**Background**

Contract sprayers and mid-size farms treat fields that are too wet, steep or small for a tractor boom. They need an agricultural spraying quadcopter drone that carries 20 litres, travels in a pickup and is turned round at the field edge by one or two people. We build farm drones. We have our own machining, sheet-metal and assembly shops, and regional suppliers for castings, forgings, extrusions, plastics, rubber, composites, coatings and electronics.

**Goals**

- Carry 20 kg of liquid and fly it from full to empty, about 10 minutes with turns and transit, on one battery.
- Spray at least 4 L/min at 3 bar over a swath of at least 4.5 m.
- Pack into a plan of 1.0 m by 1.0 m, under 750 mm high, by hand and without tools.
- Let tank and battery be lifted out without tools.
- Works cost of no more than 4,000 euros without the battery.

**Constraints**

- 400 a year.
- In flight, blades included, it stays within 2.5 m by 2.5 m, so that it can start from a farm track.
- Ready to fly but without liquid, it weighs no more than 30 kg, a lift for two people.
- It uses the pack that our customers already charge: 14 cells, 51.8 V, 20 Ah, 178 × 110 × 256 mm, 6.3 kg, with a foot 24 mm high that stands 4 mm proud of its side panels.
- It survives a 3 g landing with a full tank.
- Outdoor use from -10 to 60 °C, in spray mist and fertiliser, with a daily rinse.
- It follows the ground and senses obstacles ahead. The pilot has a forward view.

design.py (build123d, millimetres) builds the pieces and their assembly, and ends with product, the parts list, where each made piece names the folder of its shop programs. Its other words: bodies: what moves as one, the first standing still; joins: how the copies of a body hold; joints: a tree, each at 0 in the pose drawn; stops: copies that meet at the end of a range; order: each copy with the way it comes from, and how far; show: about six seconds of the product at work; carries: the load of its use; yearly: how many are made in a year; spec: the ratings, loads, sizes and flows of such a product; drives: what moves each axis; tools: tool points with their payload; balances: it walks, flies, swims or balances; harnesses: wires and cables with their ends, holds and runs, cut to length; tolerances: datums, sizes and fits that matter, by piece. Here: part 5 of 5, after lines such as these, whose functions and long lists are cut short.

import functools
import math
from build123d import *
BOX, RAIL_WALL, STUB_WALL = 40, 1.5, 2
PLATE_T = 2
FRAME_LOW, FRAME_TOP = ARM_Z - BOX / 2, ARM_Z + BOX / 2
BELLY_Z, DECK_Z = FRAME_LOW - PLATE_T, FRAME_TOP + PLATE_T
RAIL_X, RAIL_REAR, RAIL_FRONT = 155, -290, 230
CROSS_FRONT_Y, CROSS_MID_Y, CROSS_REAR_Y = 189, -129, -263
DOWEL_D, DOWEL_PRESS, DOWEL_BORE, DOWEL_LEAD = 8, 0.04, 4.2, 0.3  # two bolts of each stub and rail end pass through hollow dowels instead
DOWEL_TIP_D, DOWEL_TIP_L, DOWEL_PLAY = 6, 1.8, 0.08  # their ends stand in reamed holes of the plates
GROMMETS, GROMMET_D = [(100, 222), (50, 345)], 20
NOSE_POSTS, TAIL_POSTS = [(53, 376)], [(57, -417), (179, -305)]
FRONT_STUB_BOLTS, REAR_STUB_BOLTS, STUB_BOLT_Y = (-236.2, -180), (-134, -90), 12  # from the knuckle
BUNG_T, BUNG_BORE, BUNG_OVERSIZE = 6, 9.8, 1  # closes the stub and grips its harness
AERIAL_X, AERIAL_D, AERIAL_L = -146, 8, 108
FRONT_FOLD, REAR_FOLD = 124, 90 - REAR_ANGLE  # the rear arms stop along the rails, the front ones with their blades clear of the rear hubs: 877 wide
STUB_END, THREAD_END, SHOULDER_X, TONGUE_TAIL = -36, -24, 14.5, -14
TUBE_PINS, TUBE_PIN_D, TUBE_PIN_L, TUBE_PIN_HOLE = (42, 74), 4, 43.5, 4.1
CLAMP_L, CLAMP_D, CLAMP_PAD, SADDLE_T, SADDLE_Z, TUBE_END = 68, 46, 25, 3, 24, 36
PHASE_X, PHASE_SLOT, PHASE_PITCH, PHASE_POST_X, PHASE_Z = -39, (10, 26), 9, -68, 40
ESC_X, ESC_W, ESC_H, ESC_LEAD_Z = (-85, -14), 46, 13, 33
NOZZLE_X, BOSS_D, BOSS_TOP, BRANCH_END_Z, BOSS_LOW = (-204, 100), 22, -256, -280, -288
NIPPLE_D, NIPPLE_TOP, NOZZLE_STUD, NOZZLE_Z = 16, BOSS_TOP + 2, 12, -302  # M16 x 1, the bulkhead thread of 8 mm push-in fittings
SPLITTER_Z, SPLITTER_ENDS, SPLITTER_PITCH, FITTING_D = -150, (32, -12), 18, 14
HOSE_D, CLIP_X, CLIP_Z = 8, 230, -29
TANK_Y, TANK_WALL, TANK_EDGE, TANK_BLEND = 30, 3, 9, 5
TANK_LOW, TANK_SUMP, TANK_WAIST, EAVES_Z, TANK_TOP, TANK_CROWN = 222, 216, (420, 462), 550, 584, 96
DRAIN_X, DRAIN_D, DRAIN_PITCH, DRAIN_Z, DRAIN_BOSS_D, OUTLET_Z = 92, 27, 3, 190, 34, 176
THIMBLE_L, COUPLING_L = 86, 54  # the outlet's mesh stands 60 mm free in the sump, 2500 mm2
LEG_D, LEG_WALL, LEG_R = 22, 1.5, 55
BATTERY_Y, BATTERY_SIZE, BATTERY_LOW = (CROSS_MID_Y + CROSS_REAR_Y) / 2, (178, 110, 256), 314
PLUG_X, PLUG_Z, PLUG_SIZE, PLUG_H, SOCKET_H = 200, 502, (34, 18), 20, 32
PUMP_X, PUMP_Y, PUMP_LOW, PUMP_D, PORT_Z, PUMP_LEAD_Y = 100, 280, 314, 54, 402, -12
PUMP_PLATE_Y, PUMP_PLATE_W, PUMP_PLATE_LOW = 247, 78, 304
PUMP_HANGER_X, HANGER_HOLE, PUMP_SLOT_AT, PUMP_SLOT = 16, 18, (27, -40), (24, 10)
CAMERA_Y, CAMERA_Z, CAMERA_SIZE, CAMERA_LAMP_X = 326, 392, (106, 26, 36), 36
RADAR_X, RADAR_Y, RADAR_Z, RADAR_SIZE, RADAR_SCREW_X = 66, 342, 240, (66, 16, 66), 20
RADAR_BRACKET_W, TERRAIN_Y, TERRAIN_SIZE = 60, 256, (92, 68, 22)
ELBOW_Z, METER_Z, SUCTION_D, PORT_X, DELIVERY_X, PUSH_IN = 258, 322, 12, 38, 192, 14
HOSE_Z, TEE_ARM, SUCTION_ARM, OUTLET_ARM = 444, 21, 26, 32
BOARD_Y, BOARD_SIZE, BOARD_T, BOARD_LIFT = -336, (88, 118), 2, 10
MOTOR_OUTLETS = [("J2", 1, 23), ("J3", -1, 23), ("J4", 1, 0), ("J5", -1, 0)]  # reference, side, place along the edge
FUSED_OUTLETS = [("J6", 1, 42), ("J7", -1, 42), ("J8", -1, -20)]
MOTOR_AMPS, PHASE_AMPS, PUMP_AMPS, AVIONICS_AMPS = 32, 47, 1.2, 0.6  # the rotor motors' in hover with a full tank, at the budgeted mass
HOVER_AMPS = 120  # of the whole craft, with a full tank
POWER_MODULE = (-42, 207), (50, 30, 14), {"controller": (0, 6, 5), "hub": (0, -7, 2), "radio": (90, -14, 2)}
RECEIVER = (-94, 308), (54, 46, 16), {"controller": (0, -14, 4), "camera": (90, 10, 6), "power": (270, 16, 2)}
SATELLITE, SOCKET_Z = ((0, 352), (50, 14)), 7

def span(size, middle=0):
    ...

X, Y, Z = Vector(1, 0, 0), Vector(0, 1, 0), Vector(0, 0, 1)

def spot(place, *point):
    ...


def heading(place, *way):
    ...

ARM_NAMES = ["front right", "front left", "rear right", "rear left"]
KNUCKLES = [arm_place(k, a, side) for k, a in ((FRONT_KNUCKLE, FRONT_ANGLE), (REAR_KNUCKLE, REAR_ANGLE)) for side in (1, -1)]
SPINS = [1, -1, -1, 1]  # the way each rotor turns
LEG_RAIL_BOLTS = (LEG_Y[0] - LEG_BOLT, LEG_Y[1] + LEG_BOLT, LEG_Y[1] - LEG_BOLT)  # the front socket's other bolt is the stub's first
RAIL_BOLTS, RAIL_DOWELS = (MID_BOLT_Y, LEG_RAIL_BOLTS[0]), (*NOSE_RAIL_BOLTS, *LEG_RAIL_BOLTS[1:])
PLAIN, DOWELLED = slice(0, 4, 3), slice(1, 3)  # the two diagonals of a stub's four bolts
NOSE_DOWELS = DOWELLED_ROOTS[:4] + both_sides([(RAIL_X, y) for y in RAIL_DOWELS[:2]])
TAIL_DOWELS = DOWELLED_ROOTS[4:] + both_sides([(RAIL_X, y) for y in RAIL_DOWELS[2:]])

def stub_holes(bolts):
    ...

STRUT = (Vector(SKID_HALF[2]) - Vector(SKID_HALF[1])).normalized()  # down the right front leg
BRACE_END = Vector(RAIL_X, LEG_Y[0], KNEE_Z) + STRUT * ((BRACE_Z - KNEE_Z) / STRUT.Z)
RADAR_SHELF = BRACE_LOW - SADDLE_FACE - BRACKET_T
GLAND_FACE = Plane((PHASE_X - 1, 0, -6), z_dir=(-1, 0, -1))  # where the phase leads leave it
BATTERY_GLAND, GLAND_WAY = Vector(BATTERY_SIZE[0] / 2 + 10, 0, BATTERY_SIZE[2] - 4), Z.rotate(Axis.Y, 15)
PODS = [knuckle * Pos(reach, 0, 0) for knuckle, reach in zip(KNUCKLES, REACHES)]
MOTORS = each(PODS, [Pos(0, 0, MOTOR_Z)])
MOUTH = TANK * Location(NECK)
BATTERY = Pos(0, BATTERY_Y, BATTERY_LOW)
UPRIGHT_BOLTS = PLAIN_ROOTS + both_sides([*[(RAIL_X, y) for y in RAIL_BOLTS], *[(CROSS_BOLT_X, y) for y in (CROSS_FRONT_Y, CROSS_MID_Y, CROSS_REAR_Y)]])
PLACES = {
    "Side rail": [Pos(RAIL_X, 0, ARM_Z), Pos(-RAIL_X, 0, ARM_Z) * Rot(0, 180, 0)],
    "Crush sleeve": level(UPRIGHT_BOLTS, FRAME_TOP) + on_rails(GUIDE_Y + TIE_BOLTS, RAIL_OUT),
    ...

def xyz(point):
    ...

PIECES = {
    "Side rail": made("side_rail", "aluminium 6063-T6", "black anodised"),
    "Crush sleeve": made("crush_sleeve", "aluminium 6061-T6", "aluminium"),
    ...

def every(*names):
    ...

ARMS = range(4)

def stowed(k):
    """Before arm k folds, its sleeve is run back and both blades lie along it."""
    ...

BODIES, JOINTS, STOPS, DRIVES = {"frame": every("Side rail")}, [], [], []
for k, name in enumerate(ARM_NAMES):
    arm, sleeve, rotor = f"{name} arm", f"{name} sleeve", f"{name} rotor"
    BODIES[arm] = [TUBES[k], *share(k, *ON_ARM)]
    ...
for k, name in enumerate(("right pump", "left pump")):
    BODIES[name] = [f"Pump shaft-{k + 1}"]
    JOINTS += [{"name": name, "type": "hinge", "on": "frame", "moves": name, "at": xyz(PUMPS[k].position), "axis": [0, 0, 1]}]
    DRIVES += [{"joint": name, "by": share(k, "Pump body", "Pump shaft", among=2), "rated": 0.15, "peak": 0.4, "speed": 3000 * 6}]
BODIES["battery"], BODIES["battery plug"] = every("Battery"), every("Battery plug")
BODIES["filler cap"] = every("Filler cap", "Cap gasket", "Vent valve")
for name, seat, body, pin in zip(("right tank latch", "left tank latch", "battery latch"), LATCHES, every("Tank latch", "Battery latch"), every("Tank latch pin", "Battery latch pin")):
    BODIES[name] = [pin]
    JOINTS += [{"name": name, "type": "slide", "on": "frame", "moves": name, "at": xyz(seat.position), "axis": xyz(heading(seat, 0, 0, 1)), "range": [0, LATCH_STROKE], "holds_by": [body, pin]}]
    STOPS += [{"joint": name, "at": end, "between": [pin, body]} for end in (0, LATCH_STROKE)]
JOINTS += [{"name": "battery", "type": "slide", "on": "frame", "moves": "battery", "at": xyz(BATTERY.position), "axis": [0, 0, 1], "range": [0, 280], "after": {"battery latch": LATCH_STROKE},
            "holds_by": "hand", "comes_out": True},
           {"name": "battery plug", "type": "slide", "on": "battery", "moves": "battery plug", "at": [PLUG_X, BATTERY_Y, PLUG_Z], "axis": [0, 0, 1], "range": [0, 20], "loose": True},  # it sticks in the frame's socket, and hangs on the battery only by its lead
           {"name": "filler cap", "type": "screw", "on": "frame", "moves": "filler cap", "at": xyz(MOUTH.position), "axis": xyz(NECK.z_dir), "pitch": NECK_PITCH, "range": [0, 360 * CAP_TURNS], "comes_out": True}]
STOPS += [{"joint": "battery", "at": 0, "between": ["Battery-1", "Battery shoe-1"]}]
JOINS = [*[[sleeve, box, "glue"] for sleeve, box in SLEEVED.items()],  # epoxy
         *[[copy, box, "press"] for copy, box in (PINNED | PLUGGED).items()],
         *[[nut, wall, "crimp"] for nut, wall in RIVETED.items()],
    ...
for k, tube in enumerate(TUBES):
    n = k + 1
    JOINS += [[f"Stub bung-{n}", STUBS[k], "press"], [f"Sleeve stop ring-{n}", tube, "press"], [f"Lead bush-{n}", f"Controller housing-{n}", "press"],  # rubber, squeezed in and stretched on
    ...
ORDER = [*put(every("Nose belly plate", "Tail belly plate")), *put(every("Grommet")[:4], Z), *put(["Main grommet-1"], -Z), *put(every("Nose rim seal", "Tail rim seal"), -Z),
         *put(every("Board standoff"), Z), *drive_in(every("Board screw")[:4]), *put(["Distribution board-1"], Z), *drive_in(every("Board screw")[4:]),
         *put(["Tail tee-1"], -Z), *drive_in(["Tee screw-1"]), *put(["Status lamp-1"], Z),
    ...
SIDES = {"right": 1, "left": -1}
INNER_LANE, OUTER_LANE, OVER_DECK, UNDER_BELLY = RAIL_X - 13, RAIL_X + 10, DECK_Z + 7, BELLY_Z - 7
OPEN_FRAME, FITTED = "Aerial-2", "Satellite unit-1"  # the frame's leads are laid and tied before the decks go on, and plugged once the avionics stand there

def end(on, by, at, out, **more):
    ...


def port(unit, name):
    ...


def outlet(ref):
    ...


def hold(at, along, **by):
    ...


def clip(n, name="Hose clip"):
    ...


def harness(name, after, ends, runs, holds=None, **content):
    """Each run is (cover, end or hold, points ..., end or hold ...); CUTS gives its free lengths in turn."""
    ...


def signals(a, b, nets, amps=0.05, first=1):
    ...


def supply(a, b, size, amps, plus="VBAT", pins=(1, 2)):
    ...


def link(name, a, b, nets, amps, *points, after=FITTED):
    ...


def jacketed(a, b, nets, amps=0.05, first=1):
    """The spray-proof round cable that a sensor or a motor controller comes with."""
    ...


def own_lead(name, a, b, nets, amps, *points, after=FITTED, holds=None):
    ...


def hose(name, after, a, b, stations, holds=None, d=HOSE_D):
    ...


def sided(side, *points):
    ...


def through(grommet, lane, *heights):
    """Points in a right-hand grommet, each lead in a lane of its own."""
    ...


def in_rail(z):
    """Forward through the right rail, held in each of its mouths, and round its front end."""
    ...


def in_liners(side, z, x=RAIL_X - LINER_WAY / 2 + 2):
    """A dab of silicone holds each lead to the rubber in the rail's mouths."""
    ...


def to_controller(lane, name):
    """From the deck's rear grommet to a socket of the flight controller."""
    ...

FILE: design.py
def arm_harness(k):
    name, side, knuckle, pod, front = ARM_NAMES[k], (1, -1)[k % 2], KNUCKLES[k], PODS[k], k < 2
    out = heading(knuckle, 1, 0, 0)
    ref, _, y = MOTOR_OUTLETS[k]
    if front:
        power = [(131, 257, 485), (137, 241, 483), "tie", (INNER_LANE + 2, 165, 483), (OUTER_LANE, 100, 480), *[(OUTER_LANE, along, 474) for along in (TANK_Y, CROSS_MID_Y, BATTERY_Y, CROSS_REAR_Y)],
                 "aft", (152, -308, 478), (130, -305, 482), (95, BOARD_Y + y, 483)]
        ties = {"tie": hold((side * (RAIL_X - 9), LEG_RAIL_BOLTS[0], 482), -Y, tie=every("Crush sleeve")[UPRIGHT_BOLTS.index((side * RAIL_X, LEG_RAIL_BOLTS[0]))]),
                "aft": in_liners(side, 474.5, OUTER_LANE)["aft"]}
        signal = [(122, 253, 490), (108, 238, 492), *to_controller(1, name)]
    else:
        power, ties = [(98, BOARD_Y + y + 7, 484)], in_liners(side, 492)
        signal = [(110, -322, 490), (114, -309, 492), *in_rail(492), *to_controller(4, name)]
    return harness(f"{name} arm", OPEN_FRAME,
                   {"esc": end(f"Motor controller-{k + 1}", "lead", spot(pod, ESC_X[1], 0, ESC_LEAD_Z), out), "board": outlet(ref), "fc": port("Flight controller", name)},
                   [("braid", "esc", *[spot(pod, x, 0, z) for x, z in ((0, 29), (8, 15), (3, -1), (-12, -10), (-60, -11))],
                     *[spot(knuckle, x, 0, z) for x, z in ((TUBE_PINS[1], -10), (TUBE_PINS[0], -8), (SHOULDER_X, -2), (-20, 0), (-70, 0))], "root"),
                    ("braid", "root", *sided(side, *power), "board"), (None, "root", *sided(side, *signal), "fc")],
                   {"root": hold(spot(PLACES["Stub bung"][k], BUNG_T / 2, 0, 0), -out, by=f"Stub bung-{k + 1}"), **ties},
                   wires=supply("board", "esc", "AWG12", MOTOR_AMPS), cables=[jacketed("esc", "fc", "PWM RPM GND", first=3)])


def pod_leads(k):
    name, pod, esc, out = ARM_NAMES[k], PODS[k], f"Motor controller-{k + 1}", heading(PODS[k], 1, 0, 0)
    across = xyz(heading(pod, 0, 1, 0))
    posts = (1, 2, 3) if SPINS[k] > 0 else (1, 3, 2)  # V and W change places on a motor that turns clockwise
    phases = {"motor": end(f"Motor gland-{k + 1}", "lead", spot(MOTORS[k], *GLAND_FACE.origin), heading(pod, *GLAND_FACE.z_dir), row=across, pitch=PHASE_PITCH - 2),
              "esc": end(esc, "solder", spot(pod, PHASE_POST_X, 0, PHASE_Z), out, row=across, pitch=PHASE_PITCH)}
    return [harness(f"{name} phases", f"Motor gland-{k + 1}", phases, [(None, "motor", "esc")],
                    wires=[[phase, f"motor.{n}", f"esc.{post}", f"AWG10 {colour} silicone", PHASE_AMPS] for n, post, phase, colour in zip((1, 2, 3), posts, "UVW", ("blue", "yellow", "orange"))]),
            link(f"{name} lamp", end(f"Arm lamp-{k + 1}", "lead", spot(pod, TUBE_END - 6, 0, 4), -out), end(esc, "solder", spot(pod, ESC_X[1], 16, ESC_LEAD_Z), out), "+12V GND", 0.1,
                 spot(pod, 16, 3, 7), spot(pod, 11, 6, 22), spot(pod, 5, 12, ESC_LEAD_Z), after=f"Arm lamp-{k + 1}")]


def pump_harness(k, name, side):
    tie = (PUMP_X - PUMP_SLOT_AT[0] - 8, PUMP_PLATE_Y - 3, BELLY_Z + PUMP_SLOT_AT[1])
    up = [(PUMP_X, PUMP_Y - 16, PUMP_LOW - 16), (PUMP_X, PUMP_PLATE_Y + 3, PUMP_PLATE_LOW - 12), (PUMP_X - 4, PUMP_PLATE_Y - 7, PUMP_LOW), (tie[0], tie[1] - 3, 390)]
    ref, _, y = FUSED_OUTLETS[k]
    return harness(f"{name} pump", OPEN_FRAME,
                   {"pump": end(f"Pump body-{k + 1}", "lead", (side * PUMP_X, PUMP_Y + PUMP_LEAD_Y, PUMP_LOW), -Z), "board": outlet(ref), "fc": port("Flight controller", f"{name} pump")},
                   [("sleeve", "pump", *sided(side, *up), "tie"), ("sleeve", "tie", *sided(side, *through(0, 0, UNDER_BELLY, FRAME_LOW + 2), *in_rail(473)[::-1], (80, BOARD_Y + y, 478)), "board"),
                    ("twisted", "tie", *sided(side, *through(0, 2, UNDER_BELLY), *to_controller(2, f"{name} pump")), "fc")],
                   {"tie": hold(*sided(side, tie), Z, tie=f"Pump bracket-{k + 1}"), **in_liners(side, 473)},
                   wires=supply("board", "pump", "AWG22", PUMP_AMPS, f"VOUT{k + 1}") + signals("pump", "fc", "PWM GND", first=3))


def radar_harness():
    beside = Y.cross(STRUT).cross(STRUT).normalized() * -(LEG_D / 2 + 3)  # on the front of the right leg
    ties = [BRACE_END - STRUT * up + beside for up in (130, 45)]
    nets = "+12V CANH CANL GND"
    return harness("radars", FITTED,
                   {"ahead": end("Obstacle radar-1", "lead", (RADAR_X + RADAR_SIZE[0] / 2, RADAR_Y + 8, RADAR_Z - 15), X), "below": end("Terrain radar-1", "lead", (RADAR_X + TERRAIN_SIZE[0] / 2, TERRAIN_Y + 20, RADAR_SHELF - 11), X),
                    "one": port("Bus hub", "obstacle"), "two": port("Bus hub", "terrain")},
                   [(None, "one", (74, 348, 521), (62, 347, 534), "top"), (None, "two", (86, 354, 521), (64, 351, 538), "top"),
                    ("sleeve", "top", (*GROMMETS[1], UNDER_BELLY), (70, 328, 442), (130, 305, 435), (165, 298, 400), "high", "low"),
                    (None, "low", (190, 330, 235), (140, 350, 224), "ahead"), (None, "low", (186, 322, 225), (160, 308, 194), (135, 282, 192), "below")],
                   {"top": hold((*GROMMETS[1], OVER_DECK), -Z), "high": hold(ties[0], STRUT, tie="Skid-1"), "low": hold(ties[1], STRUT, tie="Skid-1")},
                   cables=[jacketed("ahead", "one", nets, 0.2), jacketed("below", "two", nets, 0.2)])


def aerial_lead(k, name, side):
    knuckle, (middle, size, _) = KNUCKLES[k], RECEIVER
    jack = Vector(middle[0] + size[0] / 2 - 5, middle[1] + 8 + 8 * k, DECK_Z + size[2])
    way = [spot(knuckle, AERIAL_X - 12, 9, -6), spot(knuckle, -200, 7, -10), spot(knuckle, -250, 0, -10), (side * 105, 270, 478), (side * 50 - 20, 325, 482), *sided(-1, *through(1, 3 + k, FRAME_TOP - 6, OVER_DECK))]
    return harness(f"{name} aerial", OPEN_FRAME, {"a": end(f"Aerial-{k + 1}", "lead", spot(knuckle, AERIAL_X, 0, 4 - BOX / 2), Z), "b": end("Receiver-1", "U.FL", jack, Z, exit=[1, 0, 0], keyed="alike", after=FITTED)},
                   [(None, "a", *way, "b")], cables=[{"kind": "coax", "d": 1.13, "from": "a", "to": "b"}])


def arm_hoses(k, source, way, holds):
    """From the frame in a loop under the hinge, along the arm, and through the splitter to both nozzles."""
    name, n, pod, knuckle = ARM_NAMES[k], k + 1, PODS[k], KNUCKLES[k]
    splitter, out = PLACES["Hose splitter"][k].position, heading(pod, 1, 0, 0)
    inlet = splitter + Z * SPLITTER_ENDS[0]
    return [hose(f"{name} hose", "Nozzle cap-8", source, (f"Hose splitter-{n}", inlet, Z), [*way, spot(knuckle, 60, 0, -62), spot(knuckle, 170, 0, -36), "arm", inlet - out * 45 + Z * 68], {**holds, "arm": hold(spot(knuckle, CLIP_X, 0, CLIP_Z), out, by=f"Arm hose clip-{n}")}),
            *[hose(f"{name} {which} nozzle", "Nozzle cap-8", (f"Hose splitter-{n}", splitter + out * at + Z * SPLITTER_ENDS[1], -Z), (f"Nozzle nipple-{2 * k + b + 1}", spot(pod, x, 0, NIPPLE_TOP), Z), [spot(pod, x * 0.6, 0, -208)])
              for b, (which, at, x) in enumerate(zip(("inner", "outer"), span(SPLITTER_PITCH), NOZZLE_X))]]


TEE, LEFT_ELBOW, REAR_TEE = [PLACES[name][0].position for name in ("Delivery tee", "Delivery elbow", "Tail tee")]
BATTERY_WIRES = supply("a", "b", "AWG4", HOVER_AMPS, pins=(2, 1))  # plus is pole 1 of the pack, its plug, the socket and J1
HARNESSES = [
    harness("battery lead", "Battery plug-1", {"a": end("Battery-1", "lead", BATTERY.position + BATTERY_GLAND, GLAND_WAY), "b": end("Battery socket-1", "solder", (PLUG_X, BATTERY_Y, PLUG_Z + PLUG_H), Z, drawn="Battery plug-1")},
            [("conduit 20", "a", (120, BATTERY_Y, 600), (156, BATTERY_Y, 612), (198, BATTERY_Y, 580), "b")], wires=BATTERY_WIRES),
    harness("main lead", "Main lead clip-1", {"a": end("Battery socket-1", "solder", (PLUG_X, BATTERY_Y, PLUG_Z - SOCKET_H), -Z), "b": {"board": "Distribution board-1", "ref": "J1", "out": [0, 0, -1]}},
            [("braid", "a", (199, -212, 438), (190, -265, 432), "clip", (80, -360, 432), (15, -366, 444), "b")], {"clip": clip(1, "Main lead clip")}, wires=BATTERY_WIRES),
    *[arm_harness(k) for k in ARMS], *[lead for k in ARMS for lead in pod_leads(k)],
    *[lead(k, name, side) for lead in (pump_harness, aerial_lead) for k, (name, side) in enumerate(SIDES.items())],
    harness("avionics feed", OPEN_FRAME, {"board": outlet("J8"), "unit": end("Power module-1", "solder", (POWER_MODULE[0][0] - POWER_MODULE[1][0] / 2, POWER_MODULE[0][1], OVER_DECK), -X, after=FITTED)},
            [("sleeve", "board", *sided(-1, (78, -352, 486), (92, -330, 499), *in_rail(498), *through(0, 0, FRAME_TOP, OVER_DECK), (95, 210, 523)), "unit")], in_liners(-1, 498),
            wires=supply("board", "unit", "AWG22", AVIONICS_AMPS, "VOUT3")),
    own_lead("status lamp", end("Status lamp-1", "lead", (13, TAIL_POSTS[0][1], 490), X), port("Flight controller", "status"), "+5V RED GREEN BLUE GND", 0.1,
             (40, -404, 492), (80, -365, 498), (92, -330, 499), *in_rail(498), *to_controller(0, "status"), after=OPEN_FRAME, holds=in_liners(1, 498)),
    own_lead("flow meter", end("Flow meter-1", "lead", (0, PUMP_Y - 14, METER_Z + 8), -Y), port("Flight controller", "flow"), "+5V FLOW GND", 0.02,
             *sided(-1, (12, 248, 345), (50, 232, 420), *through(0, 3, UNDER_BELLY), *to_controller(3, "flow"))),
    link("controller supply", port("Power module", "controller"), port("Flight controller", "power"), "+5V +5V VSENSE GND GND", 0.5, (3, 217, OVER_DECK)),
    link("hub supply", port("Power module", "hub"), port("Bus hub", "power"), "+12V GND", 0.4, (40, 204, 511), (68, 232, 510), (78, 268, 511)),
    link("radio supply", port("Power module", "radio"), port("Receiver", "power"), "+12V GND", 0.9, (-62, 240, 510), (-74, 268, 510)),
    link("bus", port("Flight controller", "bus"), port("Bus hub", "controller"), "+5V CANH CANL GND", 0.05),
    link("radio", port("Flight controller", "radio"), port("Receiver", "controller"), "SBUS TX RX GND", 0.05),
    own_lead("satellite unit", end("Satellite unit-1", "lead", (SATELLITE[1][0] / 2, SATELLITE[0][1] - 2, OVER_DECK), X), port("Flight controller", "satellite"), "+5V TX RX SCL SDA GND", 0.1, (38, 340, 518), (46, 316, 517)),
    own_lead("camera", end("Camera-1", "lead", (-CAMERA_LAMP_X + 2, CAMERA_Y + 14, CAMERA_Z + CAMERA_SIZE[2] / 2), Z), port("Receiver", "camera"), "+12V TD+ TD- RD+ RD- GND", 0.5,
             *sided(-1, *through(1, 1, UNDER_BELLY, OVER_DECK), (62, 356, 528), (80, 354, 520))),  # its cores are twisted in pairs
    radar_harness(),
    hose("suction hose", "@tank", ("Tank coupling-1", (0, TANK_Y + OUTLET_ARM + COUPLING_L, OUTLET_Z), Y), ("Suction elbow-1", (0, PUMP_Y - SUCTION_ARM, ELBOW_Z), -Y), [(0, 158, 188), (0, 212, 246)], d=SUCTION_D),
    hose("tail hose", "Nozzle cap-8", ("Delivery elbow-1", LEFT_ELBOW - Y * TEE_ARM, -Y), ("Tail tee-1", REAR_TEE + Y * TEE_ARM, Y), [(-188, 190, 410), "one", "two", (-127, -220, HOSE_Z), (-110, -300, HOSE_Z + 4)], {"one": clip(1), "two": clip(2)}),
    *arm_hoses(0, ("Delivery tee-1", TEE + X * TEE_ARM, X), [(270, 310, 408)], {}),
    *arm_hoses(1, ("Delivery tee-1", TEE + Y * TEE_ARM, Y), [(172, 350, 430), "one", "two", (-220, 366, 438)], {"one": clip(2, "Belly hose clip"), "two": clip(3, "Belly hose clip")}),
    *arm_hoses(2, ("Tail tee-1", REAR_TEE + X * TEE_ARM, X), ["one", (158, -402, 444), (200, -402, 436)], {"one": clip(1, "Belly hose clip")}),
    *arm_hoses(3, ("Tail tee-1", REAR_TEE - X * TEE_ARM, -X), [(-158, -402, 444), (-200, -402, 436)], {}),
]


def folded(front, rear):
    return {f"{name} fold": angle for name, angle in zip(ARM_NAMES, (front, front, rear, rear))}


def reamed(face, holes, d, z, position):
    """A piece's dowel holes are reamed in one set-up; it seats on the face, and its first two holes locate it."""
    return {"general": "ISO 2768-mK", "datums": [face, *[[x + d / 2, y, z] for x, y in holes[:2]]],
            "features": [{"at": [x + d / 2, y, z], "size": "H7", "position": position} for x, y in holes]}


TOLERANCES = {"Side rail": reamed([0, 0, BOX / 2], [(0, y) for y in RAIL_DOWELS], DOWEL_D, (BOX - RAIL_WALL) / 2, 0.12),
              **{f"{end} stub": reamed([sum(bolts) / 2, 0, BOX / 2], stub_holes(bolts)[DOWELLED], DOWEL_D, (BOX - STUB_WALL) / 2, 0.05) for end, bolts in (("Front", FRONT_STUB_BOLTS), ("Rear", REAR_STUB_BOLTS))},
              **{f"{end} {plate}": reamed([holes[0][0] - DOWEL_TIP_D, holes[0][1], 0], holes, DOWEL_TIP_D, PLATE_T / 2, 0.1) for end, holes in (("Nose", NOSE_DOWELS), ("Tail", TAIL_DOWELS)) for plate in ("deck", "belly plate")}}
STOWED = {joint: value for k in ARMS for joint, value in stowed(k).items()}

product = {
    "name": "Crop spraying quadcopter drone",
    "yearly": 400,
    "pieces": PIECES,
    "bodies": BODIES,
    "joins": JOINS,
    "joints": JOINTS,
    "stops": STOPS,
    "drives": DRIVES,
    "tools": [{"on": "Tank-1", "at": [0, TANK_Y, TANK_SUMP + TANK_WALL], "payload_kg": 20}],
    "balances": True,  # it flies
    "carries": [{"on": ["Tank-1"], "newtons": 200}],
    "harnesses": HARNESSES,
    "tolerances": TOLERANCES,
    "order": ORDER,
    "show": [{"move": STOWED, "seconds": 1},
             {"move": folded(90, REAR_FOLD), "seconds": 1},  # the rear arms go in first
             {"move": folded(FRONT_FOLD, REAR_FOLD), "seconds": 0.5},
             {"move": folded(90, REAR_FOLD), "seconds": 0.5},
             {"move": folded(0, 0), "seconds": 1},
             {"move": dict.fromkeys(STOWED, 0), "seconds": 1},
             {"move": {**{f"{name} rotor": 1440 * spin for name, spin in zip(ARM_NAMES, SPINS)}, "right pump": 1440, "left pump": 1440}, "seconds": 3, "steady": True}],
    "spec": {"grams": 24400, "volts": 51.8, "watts": 4600, "run_hours": 0.17, "use": "outdoor", "celsius": [-10, 60], "rpm": 3000,
             "flows": [{"of": "water", "bar": 0.04, "in": xyz(spot(MOUTH, 0, 0, -5)), "out": [0, TANK_Y + OUTLET_ARM - PUSH_IN - 3, OUTLET_Z], "bore": 6}]},
}
